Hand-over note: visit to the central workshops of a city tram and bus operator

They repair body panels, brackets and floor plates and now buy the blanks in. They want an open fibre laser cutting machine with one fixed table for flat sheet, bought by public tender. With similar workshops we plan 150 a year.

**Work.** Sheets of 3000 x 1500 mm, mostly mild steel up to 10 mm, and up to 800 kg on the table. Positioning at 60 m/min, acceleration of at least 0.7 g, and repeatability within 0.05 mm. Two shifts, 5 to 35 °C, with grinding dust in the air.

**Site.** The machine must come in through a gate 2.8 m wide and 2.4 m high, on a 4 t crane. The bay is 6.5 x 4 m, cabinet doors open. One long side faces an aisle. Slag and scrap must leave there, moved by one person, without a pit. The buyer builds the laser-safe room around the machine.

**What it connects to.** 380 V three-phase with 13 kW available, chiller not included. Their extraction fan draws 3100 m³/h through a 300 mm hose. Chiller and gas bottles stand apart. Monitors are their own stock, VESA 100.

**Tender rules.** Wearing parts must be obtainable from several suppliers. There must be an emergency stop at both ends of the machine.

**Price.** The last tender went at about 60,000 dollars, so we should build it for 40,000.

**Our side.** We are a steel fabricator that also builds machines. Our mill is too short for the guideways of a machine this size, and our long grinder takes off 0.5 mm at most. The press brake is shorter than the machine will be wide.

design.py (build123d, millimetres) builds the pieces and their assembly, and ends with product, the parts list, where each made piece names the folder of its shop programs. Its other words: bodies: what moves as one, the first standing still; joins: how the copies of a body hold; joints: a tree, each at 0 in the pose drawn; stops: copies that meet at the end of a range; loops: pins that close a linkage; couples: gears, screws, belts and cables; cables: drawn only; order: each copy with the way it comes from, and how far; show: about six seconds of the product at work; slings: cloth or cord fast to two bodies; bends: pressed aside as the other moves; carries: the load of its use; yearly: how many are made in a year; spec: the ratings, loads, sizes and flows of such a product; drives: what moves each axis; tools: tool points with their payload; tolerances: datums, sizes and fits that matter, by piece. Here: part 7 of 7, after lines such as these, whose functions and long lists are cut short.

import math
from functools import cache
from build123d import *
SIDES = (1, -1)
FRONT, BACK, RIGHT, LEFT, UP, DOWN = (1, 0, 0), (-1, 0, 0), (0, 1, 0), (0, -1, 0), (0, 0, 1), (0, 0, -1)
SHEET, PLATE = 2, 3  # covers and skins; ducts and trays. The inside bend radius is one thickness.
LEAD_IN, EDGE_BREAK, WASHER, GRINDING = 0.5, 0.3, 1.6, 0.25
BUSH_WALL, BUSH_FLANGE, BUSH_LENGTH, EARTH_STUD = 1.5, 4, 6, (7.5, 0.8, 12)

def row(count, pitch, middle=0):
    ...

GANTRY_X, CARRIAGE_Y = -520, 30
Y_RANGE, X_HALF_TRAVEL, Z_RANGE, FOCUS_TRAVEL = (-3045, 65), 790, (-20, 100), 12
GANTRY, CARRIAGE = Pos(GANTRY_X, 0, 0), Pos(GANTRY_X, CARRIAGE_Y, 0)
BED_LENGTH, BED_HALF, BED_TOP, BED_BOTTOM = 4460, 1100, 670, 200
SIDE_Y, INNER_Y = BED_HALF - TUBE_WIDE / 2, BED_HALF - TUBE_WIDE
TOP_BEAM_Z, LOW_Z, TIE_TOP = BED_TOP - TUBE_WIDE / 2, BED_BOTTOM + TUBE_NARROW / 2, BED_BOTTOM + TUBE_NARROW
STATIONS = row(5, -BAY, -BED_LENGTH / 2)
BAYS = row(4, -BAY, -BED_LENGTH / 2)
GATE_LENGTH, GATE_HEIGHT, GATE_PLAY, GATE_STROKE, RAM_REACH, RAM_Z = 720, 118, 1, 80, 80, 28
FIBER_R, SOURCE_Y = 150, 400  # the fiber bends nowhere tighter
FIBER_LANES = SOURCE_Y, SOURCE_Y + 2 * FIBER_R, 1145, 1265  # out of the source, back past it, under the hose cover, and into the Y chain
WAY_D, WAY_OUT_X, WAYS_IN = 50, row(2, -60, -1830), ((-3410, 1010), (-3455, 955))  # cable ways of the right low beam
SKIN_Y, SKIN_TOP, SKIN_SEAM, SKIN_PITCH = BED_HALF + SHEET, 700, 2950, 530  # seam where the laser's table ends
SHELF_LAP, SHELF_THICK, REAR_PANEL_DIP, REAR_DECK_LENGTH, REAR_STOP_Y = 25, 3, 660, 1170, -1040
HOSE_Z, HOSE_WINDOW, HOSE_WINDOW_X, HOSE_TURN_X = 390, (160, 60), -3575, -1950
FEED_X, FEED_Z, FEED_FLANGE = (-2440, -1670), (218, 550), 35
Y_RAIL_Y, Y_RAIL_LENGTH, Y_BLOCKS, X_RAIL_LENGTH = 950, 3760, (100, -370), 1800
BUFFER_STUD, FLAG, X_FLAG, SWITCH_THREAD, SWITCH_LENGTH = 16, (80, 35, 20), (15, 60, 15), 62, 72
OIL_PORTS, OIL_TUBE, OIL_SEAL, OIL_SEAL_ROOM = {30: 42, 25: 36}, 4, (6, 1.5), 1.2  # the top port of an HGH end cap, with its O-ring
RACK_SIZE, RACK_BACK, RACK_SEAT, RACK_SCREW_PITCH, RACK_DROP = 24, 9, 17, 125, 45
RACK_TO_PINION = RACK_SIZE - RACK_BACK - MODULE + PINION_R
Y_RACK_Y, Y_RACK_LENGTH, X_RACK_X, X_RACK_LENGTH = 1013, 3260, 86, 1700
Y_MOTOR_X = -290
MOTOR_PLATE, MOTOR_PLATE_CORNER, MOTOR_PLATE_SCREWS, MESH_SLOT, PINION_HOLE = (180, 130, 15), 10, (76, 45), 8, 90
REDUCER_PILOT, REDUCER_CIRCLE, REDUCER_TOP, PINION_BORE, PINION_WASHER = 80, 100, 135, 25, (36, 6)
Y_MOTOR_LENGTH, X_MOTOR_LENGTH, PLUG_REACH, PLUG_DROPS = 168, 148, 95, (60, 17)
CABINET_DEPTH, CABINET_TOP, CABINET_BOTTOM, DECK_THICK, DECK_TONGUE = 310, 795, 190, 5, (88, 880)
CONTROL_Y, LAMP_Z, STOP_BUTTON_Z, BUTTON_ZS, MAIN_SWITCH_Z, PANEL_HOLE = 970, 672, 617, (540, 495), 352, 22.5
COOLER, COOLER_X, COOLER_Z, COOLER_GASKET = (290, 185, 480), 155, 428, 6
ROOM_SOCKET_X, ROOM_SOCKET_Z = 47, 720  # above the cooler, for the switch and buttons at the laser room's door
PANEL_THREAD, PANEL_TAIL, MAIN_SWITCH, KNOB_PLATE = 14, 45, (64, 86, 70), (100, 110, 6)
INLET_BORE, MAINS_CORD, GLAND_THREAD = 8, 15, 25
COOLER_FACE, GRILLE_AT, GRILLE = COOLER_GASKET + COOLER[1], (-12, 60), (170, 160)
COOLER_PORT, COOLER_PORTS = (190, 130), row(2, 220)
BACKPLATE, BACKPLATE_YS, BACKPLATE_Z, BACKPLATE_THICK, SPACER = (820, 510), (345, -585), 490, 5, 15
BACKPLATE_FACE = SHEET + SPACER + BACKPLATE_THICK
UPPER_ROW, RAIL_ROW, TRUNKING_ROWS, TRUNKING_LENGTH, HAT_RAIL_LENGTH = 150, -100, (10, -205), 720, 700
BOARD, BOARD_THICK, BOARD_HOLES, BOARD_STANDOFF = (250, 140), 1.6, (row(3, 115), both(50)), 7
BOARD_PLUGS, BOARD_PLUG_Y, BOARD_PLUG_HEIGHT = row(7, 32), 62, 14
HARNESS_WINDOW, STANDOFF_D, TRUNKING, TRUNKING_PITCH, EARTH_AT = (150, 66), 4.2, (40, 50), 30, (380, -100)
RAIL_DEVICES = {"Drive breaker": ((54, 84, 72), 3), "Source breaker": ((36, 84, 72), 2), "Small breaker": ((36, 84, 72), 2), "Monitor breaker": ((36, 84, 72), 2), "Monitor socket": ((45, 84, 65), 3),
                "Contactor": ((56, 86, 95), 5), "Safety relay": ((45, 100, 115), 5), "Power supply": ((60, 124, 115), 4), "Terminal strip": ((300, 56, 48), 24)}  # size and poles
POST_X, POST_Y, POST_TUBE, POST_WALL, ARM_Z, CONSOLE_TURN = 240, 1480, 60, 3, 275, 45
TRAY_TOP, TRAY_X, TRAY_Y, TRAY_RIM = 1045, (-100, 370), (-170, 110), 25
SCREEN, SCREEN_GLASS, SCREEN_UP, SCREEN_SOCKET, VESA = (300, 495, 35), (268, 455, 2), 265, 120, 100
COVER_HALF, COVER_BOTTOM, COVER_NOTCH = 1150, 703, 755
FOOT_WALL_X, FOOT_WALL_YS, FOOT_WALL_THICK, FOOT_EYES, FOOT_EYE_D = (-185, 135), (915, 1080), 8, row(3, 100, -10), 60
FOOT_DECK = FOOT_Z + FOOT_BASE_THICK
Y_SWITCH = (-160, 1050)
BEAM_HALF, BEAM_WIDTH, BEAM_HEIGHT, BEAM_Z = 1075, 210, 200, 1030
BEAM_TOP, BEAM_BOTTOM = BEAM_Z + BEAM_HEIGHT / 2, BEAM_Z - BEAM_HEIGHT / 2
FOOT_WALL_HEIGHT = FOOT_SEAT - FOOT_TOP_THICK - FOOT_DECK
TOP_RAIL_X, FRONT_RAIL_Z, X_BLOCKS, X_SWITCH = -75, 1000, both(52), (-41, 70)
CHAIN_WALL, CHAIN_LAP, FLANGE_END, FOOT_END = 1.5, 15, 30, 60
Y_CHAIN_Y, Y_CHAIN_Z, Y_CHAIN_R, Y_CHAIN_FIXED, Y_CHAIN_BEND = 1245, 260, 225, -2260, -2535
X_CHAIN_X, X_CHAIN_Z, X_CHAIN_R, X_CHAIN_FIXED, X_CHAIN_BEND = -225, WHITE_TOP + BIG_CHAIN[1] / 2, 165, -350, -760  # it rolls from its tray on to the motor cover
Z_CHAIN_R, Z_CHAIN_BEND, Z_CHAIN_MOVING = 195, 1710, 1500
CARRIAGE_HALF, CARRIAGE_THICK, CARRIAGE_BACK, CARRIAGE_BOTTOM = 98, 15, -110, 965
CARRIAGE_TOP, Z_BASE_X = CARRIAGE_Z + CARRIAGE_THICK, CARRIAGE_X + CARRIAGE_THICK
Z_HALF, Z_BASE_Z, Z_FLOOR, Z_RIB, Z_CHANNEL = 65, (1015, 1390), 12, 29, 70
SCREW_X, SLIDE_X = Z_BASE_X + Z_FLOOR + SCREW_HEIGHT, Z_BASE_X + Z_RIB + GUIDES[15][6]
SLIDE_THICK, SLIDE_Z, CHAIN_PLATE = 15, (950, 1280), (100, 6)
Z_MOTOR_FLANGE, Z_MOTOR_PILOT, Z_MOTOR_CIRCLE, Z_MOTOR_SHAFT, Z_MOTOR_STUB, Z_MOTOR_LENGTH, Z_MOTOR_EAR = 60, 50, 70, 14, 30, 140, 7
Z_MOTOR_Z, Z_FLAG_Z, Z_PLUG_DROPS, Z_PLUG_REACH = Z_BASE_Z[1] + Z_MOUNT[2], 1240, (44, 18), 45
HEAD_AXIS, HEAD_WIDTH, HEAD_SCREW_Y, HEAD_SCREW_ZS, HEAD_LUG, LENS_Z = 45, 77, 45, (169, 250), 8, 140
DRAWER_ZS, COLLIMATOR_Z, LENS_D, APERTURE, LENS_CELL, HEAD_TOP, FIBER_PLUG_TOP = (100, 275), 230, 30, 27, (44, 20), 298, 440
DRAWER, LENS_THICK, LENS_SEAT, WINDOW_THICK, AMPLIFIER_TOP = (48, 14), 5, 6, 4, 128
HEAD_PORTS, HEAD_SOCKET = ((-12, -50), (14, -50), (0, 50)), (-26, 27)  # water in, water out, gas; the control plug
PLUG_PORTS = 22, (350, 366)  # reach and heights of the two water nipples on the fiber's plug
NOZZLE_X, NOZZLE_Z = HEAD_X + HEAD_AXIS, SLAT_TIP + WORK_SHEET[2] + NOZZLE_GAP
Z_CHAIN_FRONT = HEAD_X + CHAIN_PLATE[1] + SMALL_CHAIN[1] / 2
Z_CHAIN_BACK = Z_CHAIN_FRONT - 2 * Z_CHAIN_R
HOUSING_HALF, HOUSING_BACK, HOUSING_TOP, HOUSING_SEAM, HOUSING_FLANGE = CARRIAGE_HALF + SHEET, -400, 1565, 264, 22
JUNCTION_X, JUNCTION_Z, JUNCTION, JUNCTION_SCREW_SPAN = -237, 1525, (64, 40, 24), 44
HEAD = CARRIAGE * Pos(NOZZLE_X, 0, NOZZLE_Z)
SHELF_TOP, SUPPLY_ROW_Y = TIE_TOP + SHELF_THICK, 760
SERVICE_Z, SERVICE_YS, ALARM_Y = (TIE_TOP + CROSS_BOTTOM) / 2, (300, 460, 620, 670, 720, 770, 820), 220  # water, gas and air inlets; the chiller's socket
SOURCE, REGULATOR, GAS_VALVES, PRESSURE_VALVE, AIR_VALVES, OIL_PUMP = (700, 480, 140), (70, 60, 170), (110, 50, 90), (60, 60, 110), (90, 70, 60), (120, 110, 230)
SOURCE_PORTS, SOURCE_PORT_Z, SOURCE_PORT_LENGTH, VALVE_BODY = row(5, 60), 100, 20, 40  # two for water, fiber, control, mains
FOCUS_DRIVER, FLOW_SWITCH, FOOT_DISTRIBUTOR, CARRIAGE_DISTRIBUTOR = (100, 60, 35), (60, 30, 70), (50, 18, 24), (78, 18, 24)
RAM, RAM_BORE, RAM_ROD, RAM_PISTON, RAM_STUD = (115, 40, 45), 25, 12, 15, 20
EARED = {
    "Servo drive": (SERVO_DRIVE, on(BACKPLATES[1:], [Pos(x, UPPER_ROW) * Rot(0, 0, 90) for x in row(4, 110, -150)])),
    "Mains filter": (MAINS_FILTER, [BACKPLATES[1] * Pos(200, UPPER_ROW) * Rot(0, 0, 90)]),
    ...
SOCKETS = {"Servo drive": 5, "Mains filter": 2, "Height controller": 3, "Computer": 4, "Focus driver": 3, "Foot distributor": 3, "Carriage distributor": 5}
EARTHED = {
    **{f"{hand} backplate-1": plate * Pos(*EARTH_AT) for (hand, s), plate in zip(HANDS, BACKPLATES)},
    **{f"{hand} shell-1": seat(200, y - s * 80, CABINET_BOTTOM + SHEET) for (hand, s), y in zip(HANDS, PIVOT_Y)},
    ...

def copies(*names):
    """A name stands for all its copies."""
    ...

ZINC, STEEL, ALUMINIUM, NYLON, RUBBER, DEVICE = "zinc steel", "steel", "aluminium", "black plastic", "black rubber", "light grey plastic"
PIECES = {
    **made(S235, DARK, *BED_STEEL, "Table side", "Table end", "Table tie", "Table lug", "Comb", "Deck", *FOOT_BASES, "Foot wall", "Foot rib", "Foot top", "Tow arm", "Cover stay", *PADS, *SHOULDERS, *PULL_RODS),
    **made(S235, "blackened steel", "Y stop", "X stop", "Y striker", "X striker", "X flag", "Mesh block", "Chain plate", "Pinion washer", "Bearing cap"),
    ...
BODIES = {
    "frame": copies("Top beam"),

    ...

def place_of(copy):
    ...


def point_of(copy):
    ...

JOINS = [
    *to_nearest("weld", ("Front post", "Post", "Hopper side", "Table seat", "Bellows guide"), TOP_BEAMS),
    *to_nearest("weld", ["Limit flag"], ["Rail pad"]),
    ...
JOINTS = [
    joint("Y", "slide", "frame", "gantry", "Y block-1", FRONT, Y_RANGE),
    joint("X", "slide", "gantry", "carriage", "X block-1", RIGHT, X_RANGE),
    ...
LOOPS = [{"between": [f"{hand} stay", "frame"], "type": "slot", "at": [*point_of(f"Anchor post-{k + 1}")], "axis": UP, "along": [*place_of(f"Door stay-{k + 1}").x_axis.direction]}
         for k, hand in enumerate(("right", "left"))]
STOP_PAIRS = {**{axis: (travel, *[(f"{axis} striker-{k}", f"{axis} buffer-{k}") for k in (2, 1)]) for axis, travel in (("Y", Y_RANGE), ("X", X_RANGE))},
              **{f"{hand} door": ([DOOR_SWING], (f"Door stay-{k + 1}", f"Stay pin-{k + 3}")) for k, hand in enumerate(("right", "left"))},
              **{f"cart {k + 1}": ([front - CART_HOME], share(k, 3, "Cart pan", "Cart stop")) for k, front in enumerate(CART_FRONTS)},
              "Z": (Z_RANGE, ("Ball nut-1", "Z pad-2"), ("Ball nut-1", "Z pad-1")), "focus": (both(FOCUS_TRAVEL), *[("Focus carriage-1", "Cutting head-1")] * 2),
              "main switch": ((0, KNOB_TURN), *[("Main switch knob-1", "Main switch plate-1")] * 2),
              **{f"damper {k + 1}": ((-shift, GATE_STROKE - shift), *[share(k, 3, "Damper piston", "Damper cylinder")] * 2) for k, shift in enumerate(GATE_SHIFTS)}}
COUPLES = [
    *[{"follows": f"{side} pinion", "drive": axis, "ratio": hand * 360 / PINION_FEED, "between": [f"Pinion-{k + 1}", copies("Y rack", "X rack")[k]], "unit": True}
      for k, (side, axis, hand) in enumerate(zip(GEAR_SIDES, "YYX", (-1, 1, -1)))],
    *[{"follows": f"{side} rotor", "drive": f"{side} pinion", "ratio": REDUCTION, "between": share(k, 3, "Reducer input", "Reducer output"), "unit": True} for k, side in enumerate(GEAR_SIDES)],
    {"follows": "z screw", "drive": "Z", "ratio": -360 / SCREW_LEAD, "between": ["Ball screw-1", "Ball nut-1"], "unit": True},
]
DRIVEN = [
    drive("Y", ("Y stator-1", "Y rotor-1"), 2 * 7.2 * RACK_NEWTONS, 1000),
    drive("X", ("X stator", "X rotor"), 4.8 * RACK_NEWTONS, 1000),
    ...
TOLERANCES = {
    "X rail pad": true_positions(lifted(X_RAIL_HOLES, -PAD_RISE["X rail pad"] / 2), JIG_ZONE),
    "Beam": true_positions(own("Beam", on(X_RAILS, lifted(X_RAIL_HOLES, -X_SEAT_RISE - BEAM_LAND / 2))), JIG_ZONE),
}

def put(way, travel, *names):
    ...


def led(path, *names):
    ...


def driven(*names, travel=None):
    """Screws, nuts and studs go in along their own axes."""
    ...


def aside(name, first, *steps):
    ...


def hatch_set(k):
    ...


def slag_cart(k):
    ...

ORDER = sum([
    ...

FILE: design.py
    driven("Y chain flange", "Y chain flange screw"), put(UP, 100, "Y chain foot"), driven("Y chain foot screw"), put(UP, 600, "Y chain"),
    aside("hose box", ["Hose cover"], put(BACK, 30, "Hose cover end")), led([[0, 10, 0], [0, 0, 500]], "@hose box"), driven("Hose cover screw"),
    aside("feed box", ["Feed cover"], put(FRONT, 30, "Feed cover front"), put(BACK, 30, "Feed cover back")), put(RIGHT, 300, "@feed box"), driven("Feed cover screw", "Feed wall screw"),
    put(UP, 450, "Y bed frame", "Y gantry frame"), driven("Y bed frame screw", "Y gantry frame screw"), put(UP, 450, "Y front bellows", "Y rear bellows"),
    hatch_set(0), hatch_set(1), *map(slag_cart, range(3)), led([[0, 0, 0.5], [-1200, 0, 0], [0, 0, 300]], "Work sheet"),
], [])


# Cables and hoses

def cable(d, finish, *legs):
    """Each leg is a body and the corners on it. A fourth number widens a corner beyond its three diameters."""
    corners = [(body, Vector(*tuple(corner)[:3]), (*corner, 3.2 * d)[3]) for body, *points in legs for corner in points]
    sides = [b[1] - a[1] for a, b in zip(corners, corners[1:])]
    needs = [0, *[corner[2] * math.tan(math.radians(a.get_angle(b)) / 2) for corner, a, b in zip(corners[1:], sides, sides[1:])], 0]
    shares = [min(1, side.length / (a + b + 1e-9)) for side, a, b in zip(sides, needs, needs[1:])]
    through = [(corners[0][0], corners[0][1], sides[0])]
    for k, (body, corner, radius) in enumerate(corners[1:-1]):
        before, after = sides[k].normalized(), sides[k + 1].normalized()
        reach = needs[k + 1] * min(shares[k:k + 2])
        through += [(body, corner - before * reach, before), (body, corner + after * reach, after)]
    through.append((corners[-1][0], corners[-1][1], sides[-1]))
    distinct = [point for point, following in zip(through, through[1:]) if (following[1] - point[1]).length > 0.5] + through[-1:]
    return {"d": d, "finish": finish, "through": [[body, [round(v, 1) for v in at], [round(v, 3) for v in way.normalized()]] for body, at, way in distinct]}


def on_gantry(*corners):
    return ("gantry", *[(x + GANTRY_X, *rest) for x, *rest in corners])


def on_carriage(*corners, body="carriage"):
    return (body, *[(x + GANTRY_X, y + CARRIAGE_Y, *rest) for x, y, *rest in corners])


LANE, LOOM_X, TRUNKING_X = 12, 250, BACKPLATE_FACE + TRUNKING[1] / 2
TRUNKING_ZS = [BACKPLATE_Z + z for z in TRUNKING_ROWS]
Y_CHAIN_TOP, X_CHAIN_TOP, RISER_LANE = Y_CHAIN_Z + 2 * Y_CHAIN_R, X_CHAIN_Z + 2 * X_CHAIN_R, COVER_HALF - 38
POWER, SIGNAL, FIBER, WATER, GAS, EARTH = "orange rubber", "#3f7f4a rubber", "yellow rubber", "blue rubber", "white rubber", "#9bb81e rubber"


def terminal(copy, k, upper=True):
    """Where a cable or tube meets a device: its k-th socket or pole."""
    name = copy.rsplit("-", 1)[0]
    if name in SOCKETS:
        length, width, height = EARED[name][0]
        spot = row(SOCKETS[name], length / (SOCKETS[name] + 0.5))[k], 0, height + 8
    elif name in RAIL_DEVICES:
        (width, length, height), poles = RAIL_DEVICES[name]
        spot = row(poles, width / poles)[k], (3 if upper else -3) * length / 8, 0.7 * height
    else:
        spot = BOARD_PLUGS[k], (1 if upper else -1) * BOARD_PLUG_Y, BOARD_THICK + BOARD_PLUG_HEIGHT
    return (place_of(copy) * Pos(spot)).position


def into_trunking(d, start, z, way=1):
    x = max(start.X + way * 4 * d, TRUNKING_X + 6.5 * d)
    return [start, (x, start.Y, start.Z), *[(x, start.Y, z)] * (abs(start.Z - z) > 6 * d), (TRUNKING_X, start.Y, z)]


def wire(d, finish, start, end, way=1):
    """From terminal to terminal through the nearer trunking, or in a bow between neighbours."""
    z = TRUNKING_ZS[max(start.Z, end.Z) < BACKPLATE_Z + RAIL_ROW]
    if abs(start.Y - end.Y) < 12 * d + 40 and way > 0:
        x = max(start.X, end.X) + 4 * d
        return cable(d, finish, ("frame", start, (x, start.Y, start.Z), (x, end.Y, end.Z), end))
    return cable(d, finish, ("frame", *into_trunking(d, start, z, way), *into_trunking(d, end, z)[::-1]))


def lane(place):
    """Three bundles of nine places each: the bundle's number, and the offsets across and up."""
    return place // 9, (place % 3 - 1) * LANE, (place // 3 % 3 - 1) * LANE


def to_low_beam(start, place):
    bundle, across, up = lane(place)
    x, y = LOOM_X - LANE * (place % 9), SIDE_Y + 50 * (1 - bundle) + across
    x = max(x, start.X + 36)
    return [start, (x, start.Y, start.Z), (x, start.Y, LOW_Z + up), (x, y, LOW_Z + up)], y, LOW_Z + up


def y_chain(place, x):
    """Into the Y chain and round it: the corners, and the lane in which the cable reaches the riser."""
    bundle, across, up = lane(place)
    y, bend = Y_CHAIN_Y + 40 * (1 - bundle) + across, Y_CHAIN_BEND - Y_CHAIN_R + up
    return [(x, y, LOW_Z + up, 36), (Y_CHAIN_FIXED + 170, y, LOW_Z + up), (Y_CHAIN_FIXED + 90, y, Y_CHAIN_Z + up),
            (bend, y, Y_CHAIN_Z + up, Y_CHAIN_R - up), (bend, y, Y_CHAIN_TOP - up, Y_CHAIN_R - up)], y, Y_CHAIN_TOP - up


def to_gantry(start, place):
    """A cable runs from its terminal through the low beam; a hose runs along given corners in the rear bay, and on under the hose cover."""
    bundle, across, up = lane(place)
    if isinstance(start, Vector):
        (corners, y_in, z_in), turn = to_low_beam(start, place), WAY_OUT_X[bundle] + across
    else:
        x, y_in, z_in, turn = HOSE_WINDOW_X + 40 - across, SKIN_Y + 30 + across, HOSE_Z - LANE + up / 2, HOSE_TURN_X + up
        corners = [*start, (x, start[-1][1], z_in), (x, y_in, z_in)]
    outward, y, z = y_chain(place, turn)
    return ("frame", *corners, (turn, y_in, z_in, 36), *outward), y, z


def to_right_foot(d, finish, start, place, x, z, *tail):
    bed, y, z_in = to_gantry(start, place)
    return cable(d, finish, bed, on_gantry((x, y, z_in), (x, y, z), *tail))


def to_left_foot(d, finish, start, place, x, z, across, *tail):
    """Through the beam's core."""
    return to_right_foot(d, finish, start, place, x, z, (x, RISER_LANE, z), (across, RISER_LANE, z), (across, -RISER_LANE, z), *tail)

def to_carriage(d, finish, start, place, x_lane, *tail):
    bed, y, z = to_gantry(start, place)
    x, bend = X_CHAIN_X + 10 * x_lane, X_CHAIN_BEND - X_CHAIN_R
    beam = on_gantry((x, y, z, 80), (x, y, X_CHAIN_Z, 80), (x, bend, X_CHAIN_Z, X_CHAIN_R), (x, bend, X_CHAIN_TOP, X_CHAIN_R))
    return cable(d, finish, bed, beam, on_carriage((x, tail[0][1][1] - CARRIAGE_Y, X_CHAIN_TOP)), *tail)


def to_plug(d, finish, start, place, x_lane, x, z):
    turn = X_CHAIN_X + 10 * x_lane + 62
    return to_carriage(d, finish, start, place, x_lane, on_carriage((turn, 0, X_CHAIN_TOP), (turn + 55, 0, z), (x, 0, z)))


def to_head(d, finish, start, place, x_lane, y, *end):
    top = Z_CHAIN_BEND + Z_CHAIN_R
    loop = on_carriage((Z_CHAIN_BACK, y, X_CHAIN_TOP, 70), (Z_CHAIN_BACK, y, top, Z_CHAIN_R), (Z_CHAIN_FRONT, y, top, Z_CHAIN_R))
    drop = [(NOZZLE_X + across, aside_y, NOZZLE_Z + z) for across, aside_y, z in ((*end[0][:2], FIBER_PLUG_TOP + 70), *end)]
    return to_carriage(d, finish, start, place, x_lane, loop, on_carriage((Z_CHAIN_FRONT, y, Z_CHAIN_MOVING - FOOT_END - 30, 200), (*drop[0], 200), *drop[1:], body="slide"))


def way_in(place):
    bundle, across, up = lane(place)
    return WAYS_IN[bundle - 1][0] + up, WAYS_IN[bundle - 1][1] + across


def to_rear_bay(d, finish, start, place, *tail):
    (corners, y, z), (x, y_way) = to_low_beam(start, place), way_in(place)
    return cable(d, finish, ("frame", *corners, (x + 200, y, z), (x + 100, y_way, z), (x, y_way, z), (x, y_way, tail[0][2]), *tail))


def to_valve(name, start, place):
    x, y, z = point_of(f"{name}-1")
    return to_rear_bay(5, RUBBER, start, place, (x, way_in(place)[1], z + 30), (x, y + EARED[name][0][1] / 2, z + 30))


def behind_source(start, place, z, *tail):
    """Along the low beam and the rear tie, on the shelf."""
    return to_rear_bay(5, RUBBER, start, place, *[(x, y, z) for x, y in ((REAR_LANE, way_in(place)[1]), (REAR_LANE, tail[0][1]))], *tail)


def to_far_unit(name, start, place, rise):
    x, y, z = point_of(f"{name}-1") + Vector(-25, EARED[name][0][1] / 2, rise)
    return behind_source(start, place, z, (x, FAR_LANE, z), (x, y, z))


def hose(d, finish, *corners):
    return cable(d, finish, ("frame", *corners))


def air_tube(k):
    """From the valve island to one end of a damper cylinder."""
    (x, y, z), cylinder = face_of("Air valves", 1, row(6, 10)[k]), point_of(f"Damper cylinder-{k // 2 + 1}")
    port, top = cylinder.X + row(2, GATE_STROKE)[k % 2], cylinder.Z + RAM[2]
    high = top + 30 + LANE * (k % 2)
    return hose(6, WATER, (x, y, z), (x + 30, y, z), (x + 30, y, high), (port, cylinder.Y, high), (port, cylinder.Y, top))


def air_feed():
    """From the filter regulator round behind the source to the valve island."""
    (x, y, z), end = face_of("Filter regulator", 1, 10), face_of("Air valves", -1)
    corners = (x + 30, y), (x + 30, y + 60), (REAR_LANE + 18, y + 60), (REAR_LANE + 18, FAR_LANE - LANE), (end[0] - 35, FAR_LANE - LANE), (end[0] - 35, end[1])
    return hose(8, WATER, (x, y, z), *[(*corner, z) for corner in corners], end)


def screen_cable(start, across):
    socket = place_of("Screen-1") * Pos(across, -SCREEN_SOCKET)
    bend = (socket * Pos(0, 0, -27)).position
    return cable(7, RUBBER, ("frame", start, (POST_X + across, start.Y, start.Z), (POST_X + across, start.Y, ARM_Z), (POST_X + across, POST_Y, ARM_Z),
                             (POST_X + across, POST_Y, TRAY_TOP + 40), bend, socket.position))


SERVOS, BREAKERS, CONTACTORS, SUPPLIES = copies("Servo drive"), copies("Drive breaker", "Small breaker-1", "Source breaker", "Small breaker-2"), copies("Contactor"), copies("Power supply")
PC, FILTER, HEIGHT, FOCUS, RELAY, ROOM_RELAY, STRIP, IO = copies("Computer", "Mains filter", "Height controller", "Focus driver", "Safety relay", "Terminal strip", "Interface board")
PORT_X, PORT_Z = BAYS[3] + SOURCE[0] / 2 + SOURCE_PORT_LENGTH, SHELF_TOP + SOURCE_PORT_Z
PORT_YS, INLET_X, VALVE_Z = [point_of("Laser source-1").Y + y for y in SOURCE_PORTS], PANEL_TAIL - PLATE - BED_LENGTH, SHELF_TOP + VALVE_BODY / 2
GLAND, SWITCH_BACK = point_of("Mains gland-1"), CABINET_DEPTH - SHEET - MAIN_SWITCH[2]
Y_PLUG = (Y_MOTOR_X + PLUG_REACH - 12, Y_RACK_Y + RACK_TO_PINION)
Y_PLUG_ZS, X_PLUG_ZS = ([deck + REDUCER_TOP + length - drop for drop in PLUG_DROPS] for deck, length in ((FOOT_DECK, Y_MOTOR_LENGTH), (CARRIAGE_TOP, X_MOTOR_LENGTH)))
Y_SWITCH_TOP, X_SWITCH_TOP = (point_of(f"{axis} switch-1").Z + SWITCH_LENGTH for axis in "YX")
JUNCTION_FACE, REAR_LANE, FAR_LANE = JUNCTION[2] - CARRIAGE_HALF, STATIONS[4] + 58, 125


def face_of(name, way, aside_y=0):
    x, y, z = point_of(f"{name}-1")
    return x + way * EARED[name][0][0] / 2, y + aside_y, VALVE_Z


def from_oil_pump(k):
    """The oil keeps to the far side of the low beam, away from the gas valves."""
    x, y, z = point_of("Oil pump-1") + Vector(0, OIL_PUMP[1] / 2, 22 + 6 * k)
    return [(*corner, z) for corner in ((x, y), (x, FAR_LANE + LANE), (REAR_LANE + 10, FAR_LANE + LANE), (REAR_LANE + 10, BED_HALF - 40), (HOSE_WINDOW_X - 100, BED_HALF - 40))]


def fiber():
    """Two U-turns and out of the window, under the hose cover, a U-turn in the feed cover, then the three chains."""
    (out, back, along, chain), x, y = FIBER_LANES, X_CHAIN_X + 57, 40
    wide, high = (along - back) / 2, Y_CHAIN_Z + math.sqrt(4 * FIBER_R ** 2 - (chain - along) ** 2)
    turns = PORT_X + FIBER_R + 5, PORT_X - wide, FEED_X[1] - 50
    bed = [(turns[0], out, PORT_Z), (turns[0], back, PORT_Z), (turns[1], back, PORT_Z, wide), (turns[1], along, PORT_Z, wide), (FEED_X[0] + 50, along, PORT_Z),
           (HOSE_TURN_X, along, high), (turns[2], along, high), (turns[2], chain, Y_CHAIN_Z)]
    y_bend, x_bend, z_bend = Y_CHAIN_BEND - Y_CHAIN_R, X_CHAIN_BEND - X_CHAIN_R, Z_CHAIN_BEND + Z_CHAIN_R
    return cable(9, FIBER, ("frame", (PORT_X, out, PORT_Z), *[(*corner, FIBER_R) for corner in bed], (y_bend, chain, Y_CHAIN_Z, Y_CHAIN_R), (y_bend, chain, Y_CHAIN_TOP, Y_CHAIN_R)),
                 on_gantry(*[(x, *corner, FIBER_R) for corner in ((chain, Y_CHAIN_TOP), (chain, X_CHAIN_Z), (x_bend, X_CHAIN_Z), (x_bend, X_CHAIN_TOP))]),
                 on_carriage((x, y, X_CHAIN_TOP, FIBER_R), (Z_CHAIN_BACK - 5, y, HOUSING_TOP + 50, FIBER_R), (Z_CHAIN_BACK - 5, y, z_bend, Z_CHAIN_R), (Z_CHAIN_FRONT, y, z_bend, Z_CHAIN_R)),
                 on_carriage((Z_CHAIN_FRONT, y, Z_CHAIN_MOVING - FOOT_END - 30, FIBER_R), (NOZZLE_X, 0, NOZZLE_Z + FIBER_PLUG_TOP + 40, FIBER_R), (NOZZLE_X, 0, NOZZLE_Z + FIBER_PLUG_TOP), body="slide"))


def stud_tip(host, beyond=0):
    return (EARTHED[host] * Pos(0, 0, EARTH_STUD[2] + beyond)).position


def shell_earth(host, pole):
    return cable(5, EARTH, ("frame", *into_trunking(5, terminal(STRIP, pole, False), TRUNKING_ZS[1]), (TRUNKING_X, stud_tip(host).Y, TRUNKING_ZS[1]), (stud_tip(host).X, stud_tip(host).Y, TRUNKING_ZS[1]), stud_tip(host)))


def door_earth(hand):
    """A slack bow beside the hinge."""
    door, floor = f"{hand} door-1", f"{hand} shell-1"
    return cable(4, EARTH, (f"{hand.lower()} door", stud_tip(door), stud_tip(door, 45)), ("frame", stud_tip(door, 75) + Vector(0, 0, 50), stud_tip(floor, 150), stud_tip(floor)))


def oil_line(body, outlet, fitting, high, *corners):
    """From a metered outlet, over the corners, into a block's fitting, or through a drip fitting to just above the rack."""
    drip = fitting.startswith("Drip")
    before, end = ((place_of(fitting) * Pos(0, 0, z)).position for z in (35, RACK_SIZE + 3 - RACK_DROP - MOTOR_PLATE[2] if drip else 0))
    upright = abs(before.Z - end.Z) > 1
    return cable(OIL_TUBE, GAS, (body, outlet, *[(x, y, high) for x, y in ((outlet.X, outlet.Y), *corners, (before.X, before.Y))], *[before] * (not upright), end))


def foot_oil(k):
    rear, middle, front = (terminal(f"Foot distributor-{k + 1}", n) for n in range(3))
    eye_y, eye_z, drip = SIDES[k] * sum(FOOT_WALL_YS) / 2, FOOT_DECK + FOOT_WALL_HEIGHT / 2, f"Drip fitting-{k + 1}"
    return [oil_line("gantry", rear, f"Oil fitting-{2 * k + 2}", eye_z - 20), oil_line("gantry", middle, drip, eye_z - 10, (point_of(drip).X, SIDES[k] * (Y_RAIL_Y + 25))),
            oil_line("gantry", front, f"Oil fitting-{2 * k + 1}", eye_z, (front.X + 30, eye_y), (point_of(f"Oil fitting-{2 * k + 1}").X, eye_y))]


def foot_oil_inlet(side, z):
    x, y, deck = point_of("Foot distributor-1") - GANTRY.position
    return (x + 53, side * y, z), (x + 53, side * y, deck + 15), (x + FOOT_DISTRIBUTOR[0] / 2, side * y, deck + 15)


def carriage_oil(k, fitting):
    """The lines to the front pass between switch and reducer."""
    outlet, side = terminal("Carriage distributor-1", k), math.copysign(1, point_of(fitting).Y - CARRIAGE_Y)
    past = [(outlet.X + 14, CARRIAGE_Y + side * y) for y in (50, CARRIAGE_HALF - 10)]
    return oil_line("carriage", outlet, fitting, CARRIAGE_TOP + 68 - 7 * abs(k - 2), *past * (point_of(fitting).X > outlet.X))


def plug_water():
    """The head's water goes on through the fiber's plug."""
    (x, y), z = HEAD_PORTS[1], NOZZLE_Z + PLUG_PORTS[1][0]
    return cable(6, WATER, on_carriage((NOZZLE_X + x, y, NOZZLE_Z + HEAD_TOP), (NOZZLE_X + x, y, NOZZLE_Z + HEAD_TOP + 10), (NOZZLE_X, y, z), (NOZZLE_X, -PLUG_PORTS[0], z), body="slide"))


# 380 V, 40 A: cord (5 x 6 mm2), gland, main switch, four breakers.
#   Drive breaker, 16 A: filter, both contactors in series, the four servo drives (Y right, Y left, X, Z).
#   220 V, each on a phase of its own: source breaker, 32 A, and the fourth poles of both contactors for the source's 23 A; two small breakers, 10 A, for the power supplies with the monitor's socket and for the cooler.
# Earth: the cord's core ends on the right backplate's stud. From there and the terminal strip, wires go to the left backplate, both shells, both doors, bed, gantry, carriage and slide.
# 24 V, 10 A, supply 1: computer, height controller and screen.
# 24 V, 10 A, supply 2: interface board and terminal strip, and from that lamp, buttons, safety relays, contactor coils, pressure valve and focus driver.
# Each drive feeds its motor (4 x 1.5 mm2, 14 A peak; Z: 4 x 1 mm2 and the brake's pair) and reads its encoder; the computer leads them over one bus, once a millisecond.
# The interface board reads the six limit switches, water flow, chiller, air pressure, oil level, source and safety relays. Its own relays switch Z brake, laser enable, gas valves, damper valves and oil pump.
# The laser enable also runs through the flow switch in the head's return hose and through the chiller's alarm contact, so there is no beam without cooling.
# The motion card's analog outputs pass the terminal strip to the source (power, modulation) and the pressure valve; its pulses go to the focus driver, which feeds the head's motor.
# The two stop buttons lie in series in both channels of the first safety relay.
#   At once it opens both channels of the source's interlock, the drives' quick-stop inputs and the board's SAFE rail: beam and gas stop, the drives brake, and the Z brake falls in.
#   After 0.2 s it opens both channels of each drive's safe torque off and drops both contactors, whose mirror contacts it checks before a reset.
# The switch on the room's door opens both channels of the second safety relay. Its contacts lie in series with the first one's, except at the contactors, which stay in.
#   Its reset button hangs outside the room with a start button, which the terminal strip takes. All three come in through the room socket.
# Oxygen, nitrogen and air pass the valve block and the pressure valve to the head.
# The pump feeds three distributors, which meter the oil to the eight blocks of X and Y and on to the three racks; the Z module is greased by hand.
# Plugs and cable ties are left undrawn
CABLES = [
    hose(MAINS_CORD, RUBBER, (GLAND.X - 500, GLAND.Y + 150, MAINS_CORD / 2), (GLAND.X, GLAND.Y + 150, MAINS_CORD / 2), (GLAND.X, GLAND.Y + 150, GLAND.Z), (GLAND.X, CONTROL_Y, GLAND.Z),
         (GLAND.X, CONTROL_Y, MAIN_SWITCH_Z - 25), (SWITCH_BACK, CONTROL_Y, MAIN_SWITCH_Z - 25)),
    *[wire(d, RUBBER, Vector(SWITCH_BACK, y, MAIN_SWITCH_Z + 25), terminal(breaker, 0), -1) for d, y, breaker in zip((10, 8, 10, 8), row(4, 12, CONTROL_Y), BREAKERS)],
    wire(8, RUBBER, terminal(BREAKERS[0], 1, False), terminal(FILTER, 0)),
    wire(8, RUBBER, terminal(FILTER, 1), terminal(CONTACTORS[1], 1)),
    wire(8, RUBBER, terminal(CONTACTORS[1], 1, False), terminal(CONTACTORS[0], 1, False)),
    *[wire(7, RUBBER, terminal(CONTACTORS[0], min(k, 2)), terminal(servo, 2)) for k, servo in enumerate(SERVOS)],
    wire(8, RUBBER, terminal(BREAKERS[2], 1, False), terminal(CONTACTORS[1], 3)),
    wire(8, RUBBER, terminal(CONTACTORS[1], 3, False), terminal(CONTACTORS[0], 3, False)),
    *[wire(6, RUBBER, terminal(BREAKERS[1], k, False), terminal(supply, 0, False)) for k, supply in enumerate(SUPPLIES)],
    cable(6, RUBBER, ("frame", *into_trunking(6, terminal(BREAKERS[3], 1, False), TRUNKING_ZS[1]), (TRUNKING_X, -1000, TRUNKING_ZS[1]), (COOLER_X, -1050, COOLER_Z + COOLER_PORTS[0]),
                      (COOLER_X, 18 - BED_HALF - COOLER_FACE, COOLER_Z + COOLER_PORTS[0]))),
    *[wire(5, SIGNAL, terminal(SUPPLIES[0], k), end) for k, end in enumerate((terminal(HEIGHT, 0), terminal(PC, 0)))],
    wire(5, SIGNAL, terminal(SUPPLIES[1], 0), terminal(IO, 0, False)),
    wire(5, SIGNAL, terminal(STRIP, 1), terminal(FOCUS, 0)),
    wire(5, SIGNAL, terminal(STRIP, 4, False), terminal(FOCUS, 1)),
    wire(6, SIGNAL, terminal(SUPPLIES[1], 1), terminal(STRIP, 0)),
    wire(5, EARTH, Vector(SWITCH_BACK, CONTROL_Y - 20, MAIN_SWITCH_Z - 25), stud_tip("Right backplate-1"), -1),
    wire(5, EARTH, terminal(STRIP, 23), stud_tip("Right backplate-1")), wire(5, EARTH, terminal(STRIP, 22), stud_tip("Left backplate-1")),
    shell_earth("Right shell-1", 23), shell_earth("Left shell-1", 22), door_earth("Right"), door_earth("Left"),
    wire(7, SIGNAL, terminal(PC, 2), terminal(STRIP, 4)),
    wire(5, RUBBER, terminal(BREAKERS[1], 1, False), terminal("Monitor breaker-1", 0, False)),
    wire(5, RUBBER, terminal("Monitor breaker-1", 1), terminal("Monitor socket-1", 0)),
    wire(4, EARTH, terminal(STRIP, 21), terminal("Monitor socket-1", 2)),
    *[wire(5, SIGNAL, terminal(ROOM_RELAY, 3), terminal(servo, 4)) for servo in SERVOS],
    wire(7, SIGNAL, terminal(RELAY, 3), terminal(ROOM_RELAY, 4)),
    *[cable(5, SIGNAL, ("frame", *into_trunking(5, end, TRUNKING_ZS[0]), *[(ROOM_SOCKET_X, y, z) for y, z in
                        ((-1010, TRUNKING_ZS[0]), (-1010, ROOM_SOCKET_Z), (PANEL_TAIL - BED_HALF, ROOM_SOCKET_Z))])) for end in (terminal(ROOM_RELAY, 0), terminal(STRIP, 14))],
    cable(5, SIGNAL, ("frame", *into_trunking(5, terminal(RELAY, 4), TRUNKING_ZS[0]), *[(TRUNKING_X, REAR_STOP_Y, z) for z in (TRUNKING_ZS[0], STOP_BUTTON_Z)], (INLET_X, REAR_STOP_Y, STOP_BUTTON_Z))),
    wire(6, SIGNAL, terminal(PC, 3), terminal(SERVOS[3], 3)),
    *[wire(6, SIGNAL, terminal(a, 3), terminal(b, 3)) for a, b in zip(SERVOS[1:], SERVOS)],
    wire(6, SIGNAL, terminal(PC, 1), terminal(IO, 0)),
    wire(6, SIGNAL, terminal(PC, 2), terminal(HEIGHT, 2)),
    *[wire(5, SIGNAL, Vector(CABINET_DEPTH - PANEL_TAIL, CONTROL_Y, z), end, -1) for z, end in
      zip((STOP_BUTTON_Z, LAMP_Z, *BUTTON_ZS), (terminal(RELAY, 0), terminal(STRIP, 20), terminal(STRIP, 18), terminal(STRIP, 16)))],
    wire(5, SIGNAL, terminal(STRIP, 2), terminal(RELAY, 2)),
    *[wire(4, SIGNAL, terminal(RELAY, k, False), terminal(contactor, 4, False)) for k, contactor in enumerate(CONTACTORS)],
    wire(5, SIGNAL, terminal(ROOM_RELAY, 1), terminal(IO, 1, False)),
    wire(5, SIGNAL, terminal(IO, 2, False), terminal(SERVOS[3], 0)),
    screen_cable(terminal(PC, 3), -4), screen_cable(terminal(SUPPLIES[0], 3), 4),

    to_right_foot(11, POWER, terminal(SERVOS[0], 0), 0, Y_PLUG[0], Y_PLUG_ZS[0], (Y_PLUG[0], Y_PLUG[1] + 15, Y_PLUG_ZS[0])),
    to_right_foot(8, SIGNAL, terminal(SERVOS[0], 1), 1, Y_PLUG[0], Y_PLUG_ZS[1], (Y_PLUG[0], Y_PLUG[1] + 12, Y_PLUG_ZS[1])),
    to_left_foot(11, POWER, terminal(SERVOS[1], 0), 2, -180, BEAM_Z - 12, 0, (-100, -RISER_LANE, BEAM_Z - 12), (Y_PLUG[0], -RISER_LANE, Y_PLUG_ZS[0]), (Y_PLUG[0], -Y_PLUG[1] - 15, Y_PLUG_ZS[0])),
    to_left_foot(8, SIGNAL, terminal(SERVOS[1], 1), 3, -180, Y_PLUG_ZS[1] + 4, 0, (Y_PLUG[0], -RISER_LANE, Y_PLUG_ZS[1]), (Y_PLUG[0], -Y_PLUG[1] - 12, Y_PLUG_ZS[1])),
    to_right_foot(5, RUBBER, terminal(IO, 1), 4, Y_SWITCH[0], BEAM_BOTTOM + 20, (*Y_SWITCH, BEAM_BOTTOM + 20), (*Y_SWITCH, Y_SWITCH_TOP)),
    to_left_foot(5, RUBBER, terminal(IO, 2), 5, -168, BEAM_Z, 0, (Y_SWITCH[0], -RISER_LANE, BEAM_Z), (Y_SWITCH[0], -Y_SWITCH[1], BEAM_Z), (Y_SWITCH[0], -Y_SWITCH[1], Y_SWITCH_TOP)),
    *[to_plug(d, finish, terminal(SERVOS[2], k), 6 + k, 2 + k, X_RACK_X - RACK_TO_PINION - PLUG_REACH, X_PLUG_ZS[k]) for k, (d, finish) in enumerate(((10, POWER), (8, SIGNAL)))],
    *[to_plug(8, finish, terminal(SERVOS[3], k), 9 + k, 3.9 + 0.85 * k, SCREW_X - Z_PLUG_REACH, Z_MOTOR_Z + Z_MOTOR_LENGTH - Z_PLUG_DROPS[k]) for k, finish in enumerate((POWER, SIGNAL))],
    to_carriage(7, RUBBER, terminal(IO, 3), 11, 0, on_carriage((X_CHAIN_X, -40, JUNCTION_Z), (X_CHAIN_X, JUNCTION_FACE, JUNCTION_Z))),
    *[cable(4, RUBBER, on_carriage(*rise, (*rise[-1][:2], z), (JUNCTION_X - 12, rise[-1][1], z), (JUNCTION_X - 12, JUNCTION_FACE, z))) for rise, z in zip(
        ([(*X_SWITCH, X_SWITCH_TOP)], [(X_SWITCH[0], -X_SWITCH[1], X_SWITCH_TOP), (X_SWITCH[0], -X_SWITCH[1], X_CHAIN_TOP - 60), (X_SWITCH[0], -52, X_CHAIN_TOP)],
         *[[(Z_BASE_X + 2, Z_HALF + 6, Z_FLAG_Z + end), (Z_BASE_X - back, Z_HALF + 6, Z_FLAG_Z + end)] for end, back in zip(Z_RANGE, (25, 15))]), row(4, 14, JUNCTION_Z))],
    to_head(8, RUBBER, terminal(FOCUS, 2), 12, -1, 28, (*HEAD_SOCKET, HEAD_TOP + 14)),
    to_head(7, SIGNAL, terminal(HEIGHT, 1), 13, -2, -38, (5, -66, AMPLIFIER_TOP + 110), (5, -HEAD_WIDTH / 2 - 10, AMPLIFIER_TOP + 40), (5, -HEAD_WIDTH / 2 - 10, AMPLIFIER_TOP)),
    fiber(),
    to_right_foot(4, EARTH, terminal(STRIP, 21, False), 8, -170, BEAM_Z - 70, (-170, 1120, BEAM_Z - 70), (-170, 1120, FOOT_DECK + EARTH_STUD[2])),
    to_carriage(4, EARTH, terminal(STRIP, 20, False), 14, -5.4, on_carriage((X_CHAIN_X - 54, 0, X_CHAIN_TOP - 100), (TOP_RAIL_X, 0, X_CHAIN_TOP - 100), (TOP_RAIL_X, 0, CARRIAGE_TOP + WASHER + 6))),
    cable(4, EARTH, on_carriage((TOP_RAIL_X, 0, CARRIAGE_TOP + WASHER + 6), (TOP_RAIL_X, 0, CARRIAGE_TOP + 60), (Z_CHAIN_BACK, 0, CARRIAGE_TOP + 120),
                                *[(x, 0, Z_CHAIN_BEND + Z_CHAIN_R, Z_CHAIN_R) for x in (Z_CHAIN_BACK, Z_CHAIN_FRONT)]),
          on_carriage((Z_CHAIN_FRONT, 0, Z_CHAIN_MOVING - FOOT_END - 20), (Z_CHAIN_FRONT, -88, SLIDE_Z[1] + 30), *[(SLIDE_X + SLIDE_THICK / 2, y, z) for y, z in
                      ((-88, SLIDE_Z[1] - 10), (-88, Z_FLAG_Z), (-Z_HALF - WASHER - 6, Z_FLAG_Z))], body="slide")),
    to_head(8, WATER, [(INLET_X, SERVICE_YS[2], SERVICE_Z), (INLET_X + 110, SERVICE_YS[2], SERVICE_Z), (INLET_X + 180, SERVICE_YS[2] + 35, SERVICE_Z)], 18, -3.6, -26, (*HEAD_PORTS[0], HEAD_TOP)),
    plug_water(),
    to_head(8, WATER, [face_of("Flow switch", 1)], 19, -4.5, -14, (0, HEAD_PORTS[1][1], PLUG_PORTS[1][1]), (0, -PLUG_PORTS[0], PLUG_PORTS[1][1])),
    hose(8, WATER, (INLET_X, SERVICE_YS[3], SERVICE_Z), (INLET_X + 30, SERVICE_YS[3], SERVICE_Z), Vector(face_of("Flow switch", -1)) - Vector(20, 0), face_of("Flow switch", -1)),
    to_head(8, GAS, [face_of("Pressure valve", 1, -10)], 20, -2.8, 14, (*HEAD_PORTS[2], HEAD_TOP)),
    to_right_foot(OIL_TUBE, GAS, from_oil_pump(0), 24, -175, BEAM_BOTTOM + 22, *foot_oil_inlet(1, BEAM_BOTTOM + 22)),
    to_left_foot(OIL_TUBE, GAS, from_oil_pump(1), 25, -161, BEAM_Z + 20, 10, (-175, -RISER_LANE, BEAM_Z + 20), *foot_oil_inlet(-1, BEAM_Z + 20)),
    to_carriage(OIL_TUBE, GAS, from_oil_pump(2), 26, 1, on_carriage((X_CHAIN_X + 10, -20, CARRIAGE_TOP + 45), (TOP_RAIL_X, -20, CARRIAGE_TOP + 15), (X_SWITCH[0] - CARRIAGE_DISTRIBUTOR[1] / 2, -20, CARRIAGE_TOP + 15))),
    *foot_oil(0), *foot_oil(1), *map(carriage_oil, range(5), ("Oil fitting-7", "Oil fitting-5", "Drip fitting-3", "Oil fitting-6", "Oil fitting-8")),

    *[to_rear_bay(d, finish, start, place, (PORT_X + 50, y + 60, PORT_Z + 25), (PORT_X + 50, y, z), (PORT_X, y, z)) for d, finish, start, place, y, z in (
        (11, RUBBER, terminal(CONTACTORS[0], 3), 22, PORT_YS[4], PORT_Z), (8, RUBBER, terminal(IO, 3, False), 21, PORT_YS[3] - 4, PORT_Z - 3),
        (7, RUBBER, terminal(STRIP, 10, False), 23, PORT_YS[3] + 4, PORT_Z - 3), (6, SIGNAL, terminal(ROOM_RELAY, 3, False), 15, PORT_YS[3], PORT_Z + 5))],
    to_rear_bay(5, EARTH, terminal(STRIP, 19, False), 26, (WAYS_IN[1][0] + LANE, stud_tip("Shelf-1").Y, SHELF_TOP + 50), stud_tip("Shelf-1", 50 - EARTH_STUD[2]), stud_tip("Shelf-1")),
    to_valve("Gas valves", terminal(IO, 4, False), 18), to_far_unit("Air valves", terminal(IO, 5, False), 19, 8), to_far_unit("Oil pump", terminal(IO, 6, False), 20, 14),
    behind_source(terminal(IO, 4), 16, VALVE_Z, face_of("Flow switch", -1, 10)),
    behind_source(terminal(IO, 5), 17, VALVE_Z + 6, (REAR_LANE, ALARM_Y, SERVICE_Z), (INLET_X, ALARM_Y, SERVICE_Z)),
    to_valve("Pressure valve", terminal(STRIP, 6, False), 24), to_valve("Filter regulator", terminal(IO, 6), 25),
    *[hose(12, WATER, (INLET_X, y, SERVICE_Z), (INLET_X + 105, y, SERVICE_Z), (INLET_X + 105, y, PORT_Z + 80), (PORT_X + 55, port, PORT_Z + 80), (PORT_X + 55, port, PORT_Z), (PORT_X, port, PORT_Z))
      for y, port in zip(SERVICE_YS[:2], PORT_YS)],
    *[hose(8, GAS, (INLET_X, y, SERVICE_Z), (INLET_X + 30, y, SERVICE_Z), (end[0] - 30, *end[1:]), end) for y, end in
      zip(SERVICE_YS[4:], (face_of("Gas valves", -1, -12), face_of("Gas valves", -1, 12), face_of("Filter regulator", -1)))],
    hose(8, GAS, face_of("Gas valves", 1), face_of("Pressure valve", -1)),
    air_feed(),
    hose(8, GAS, face_of("Filter regulator", 1, -10), *[(point_of("Gas valves-1").X, y, VALVE_Z) for y in (point_of("Filter regulator-1").Y - 10, point_of("Gas valves-1").Y + GAS_VALVES[1] / 2)]),
    *map(air_tube, range(6)),
]

product = {
    "name": "Open single-table fiber laser sheet cutter",
    "yearly": 150,
    "pieces": PIECES,
    "bodies": BODIES,
    "joins": JOINS,
    "joints": JOINTS,
    "loops": LOOPS,
    "stops": [{"joint": name, "at": end, "between": pair} for name, (ends, *pairs) in STOP_PAIRS.items() for end, pair in zip(ends, pairs)],
    "couples": COUPLES,
    "tolerances": TOLERANCES,
    "drives": DRIVEN,
    "tools": [{"on": "Nozzle-1", "at": [*HEAD.position], "payload_kg": 3.5}],  # the heaviest head that it takes, counted on top of the one drawn
    "slings": [*[[copy, "frame", "gantry"] for copy in copies("Y front bellows", "Y rear bellows", "Y chain")],
               *[[copy, "gantry", "carriage"] for copy in copies("X right bellows", "X left bellows", "X chain")], ["Z chain-1", "carriage", "slide"]],
    "bends": [[seal, door] for seal, door in zip(copies("Short seal"), copies("Right door", "Left door"))],
    "cables": CABLES,
    "order": ORDER,
    "show": [
        {"move": {"Z": 80}, "seconds": 0.4},
        {"move": {"Y": -150, "X": -450}, "seconds": 0.8},
        {"move": {"Z": 0, "focus": -4}, "seconds": 0.4},
        {"move": {"X": 400}, "seconds": 1, "steady": True},
        {"move": {"Y": -800, "damper 2": GATE_STROKE}, "seconds": 0.8, "steady": True},
        {"move": {"X": -450}, "seconds": 1, "steady": True},
        {"move": {"Y": -150, "damper 2": 0}, "seconds": 0.8, "steady": True},
        {"move": {"Z": 80, "focus": 0}, "seconds": 0.4},
        {"move": {"Y": 0, "X": 0}, "seconds": 0.6},
        {"move": {"Z": 0}, "seconds": 0.3},
    ],
    "carries": [{"on": copies("Slat"), "newtons": 8000}],
    "spec": {"grams": 3_000_000, "volts": 380, "watts": 13000, "mates": [["Screen-1", "VESA 100"]]},
}
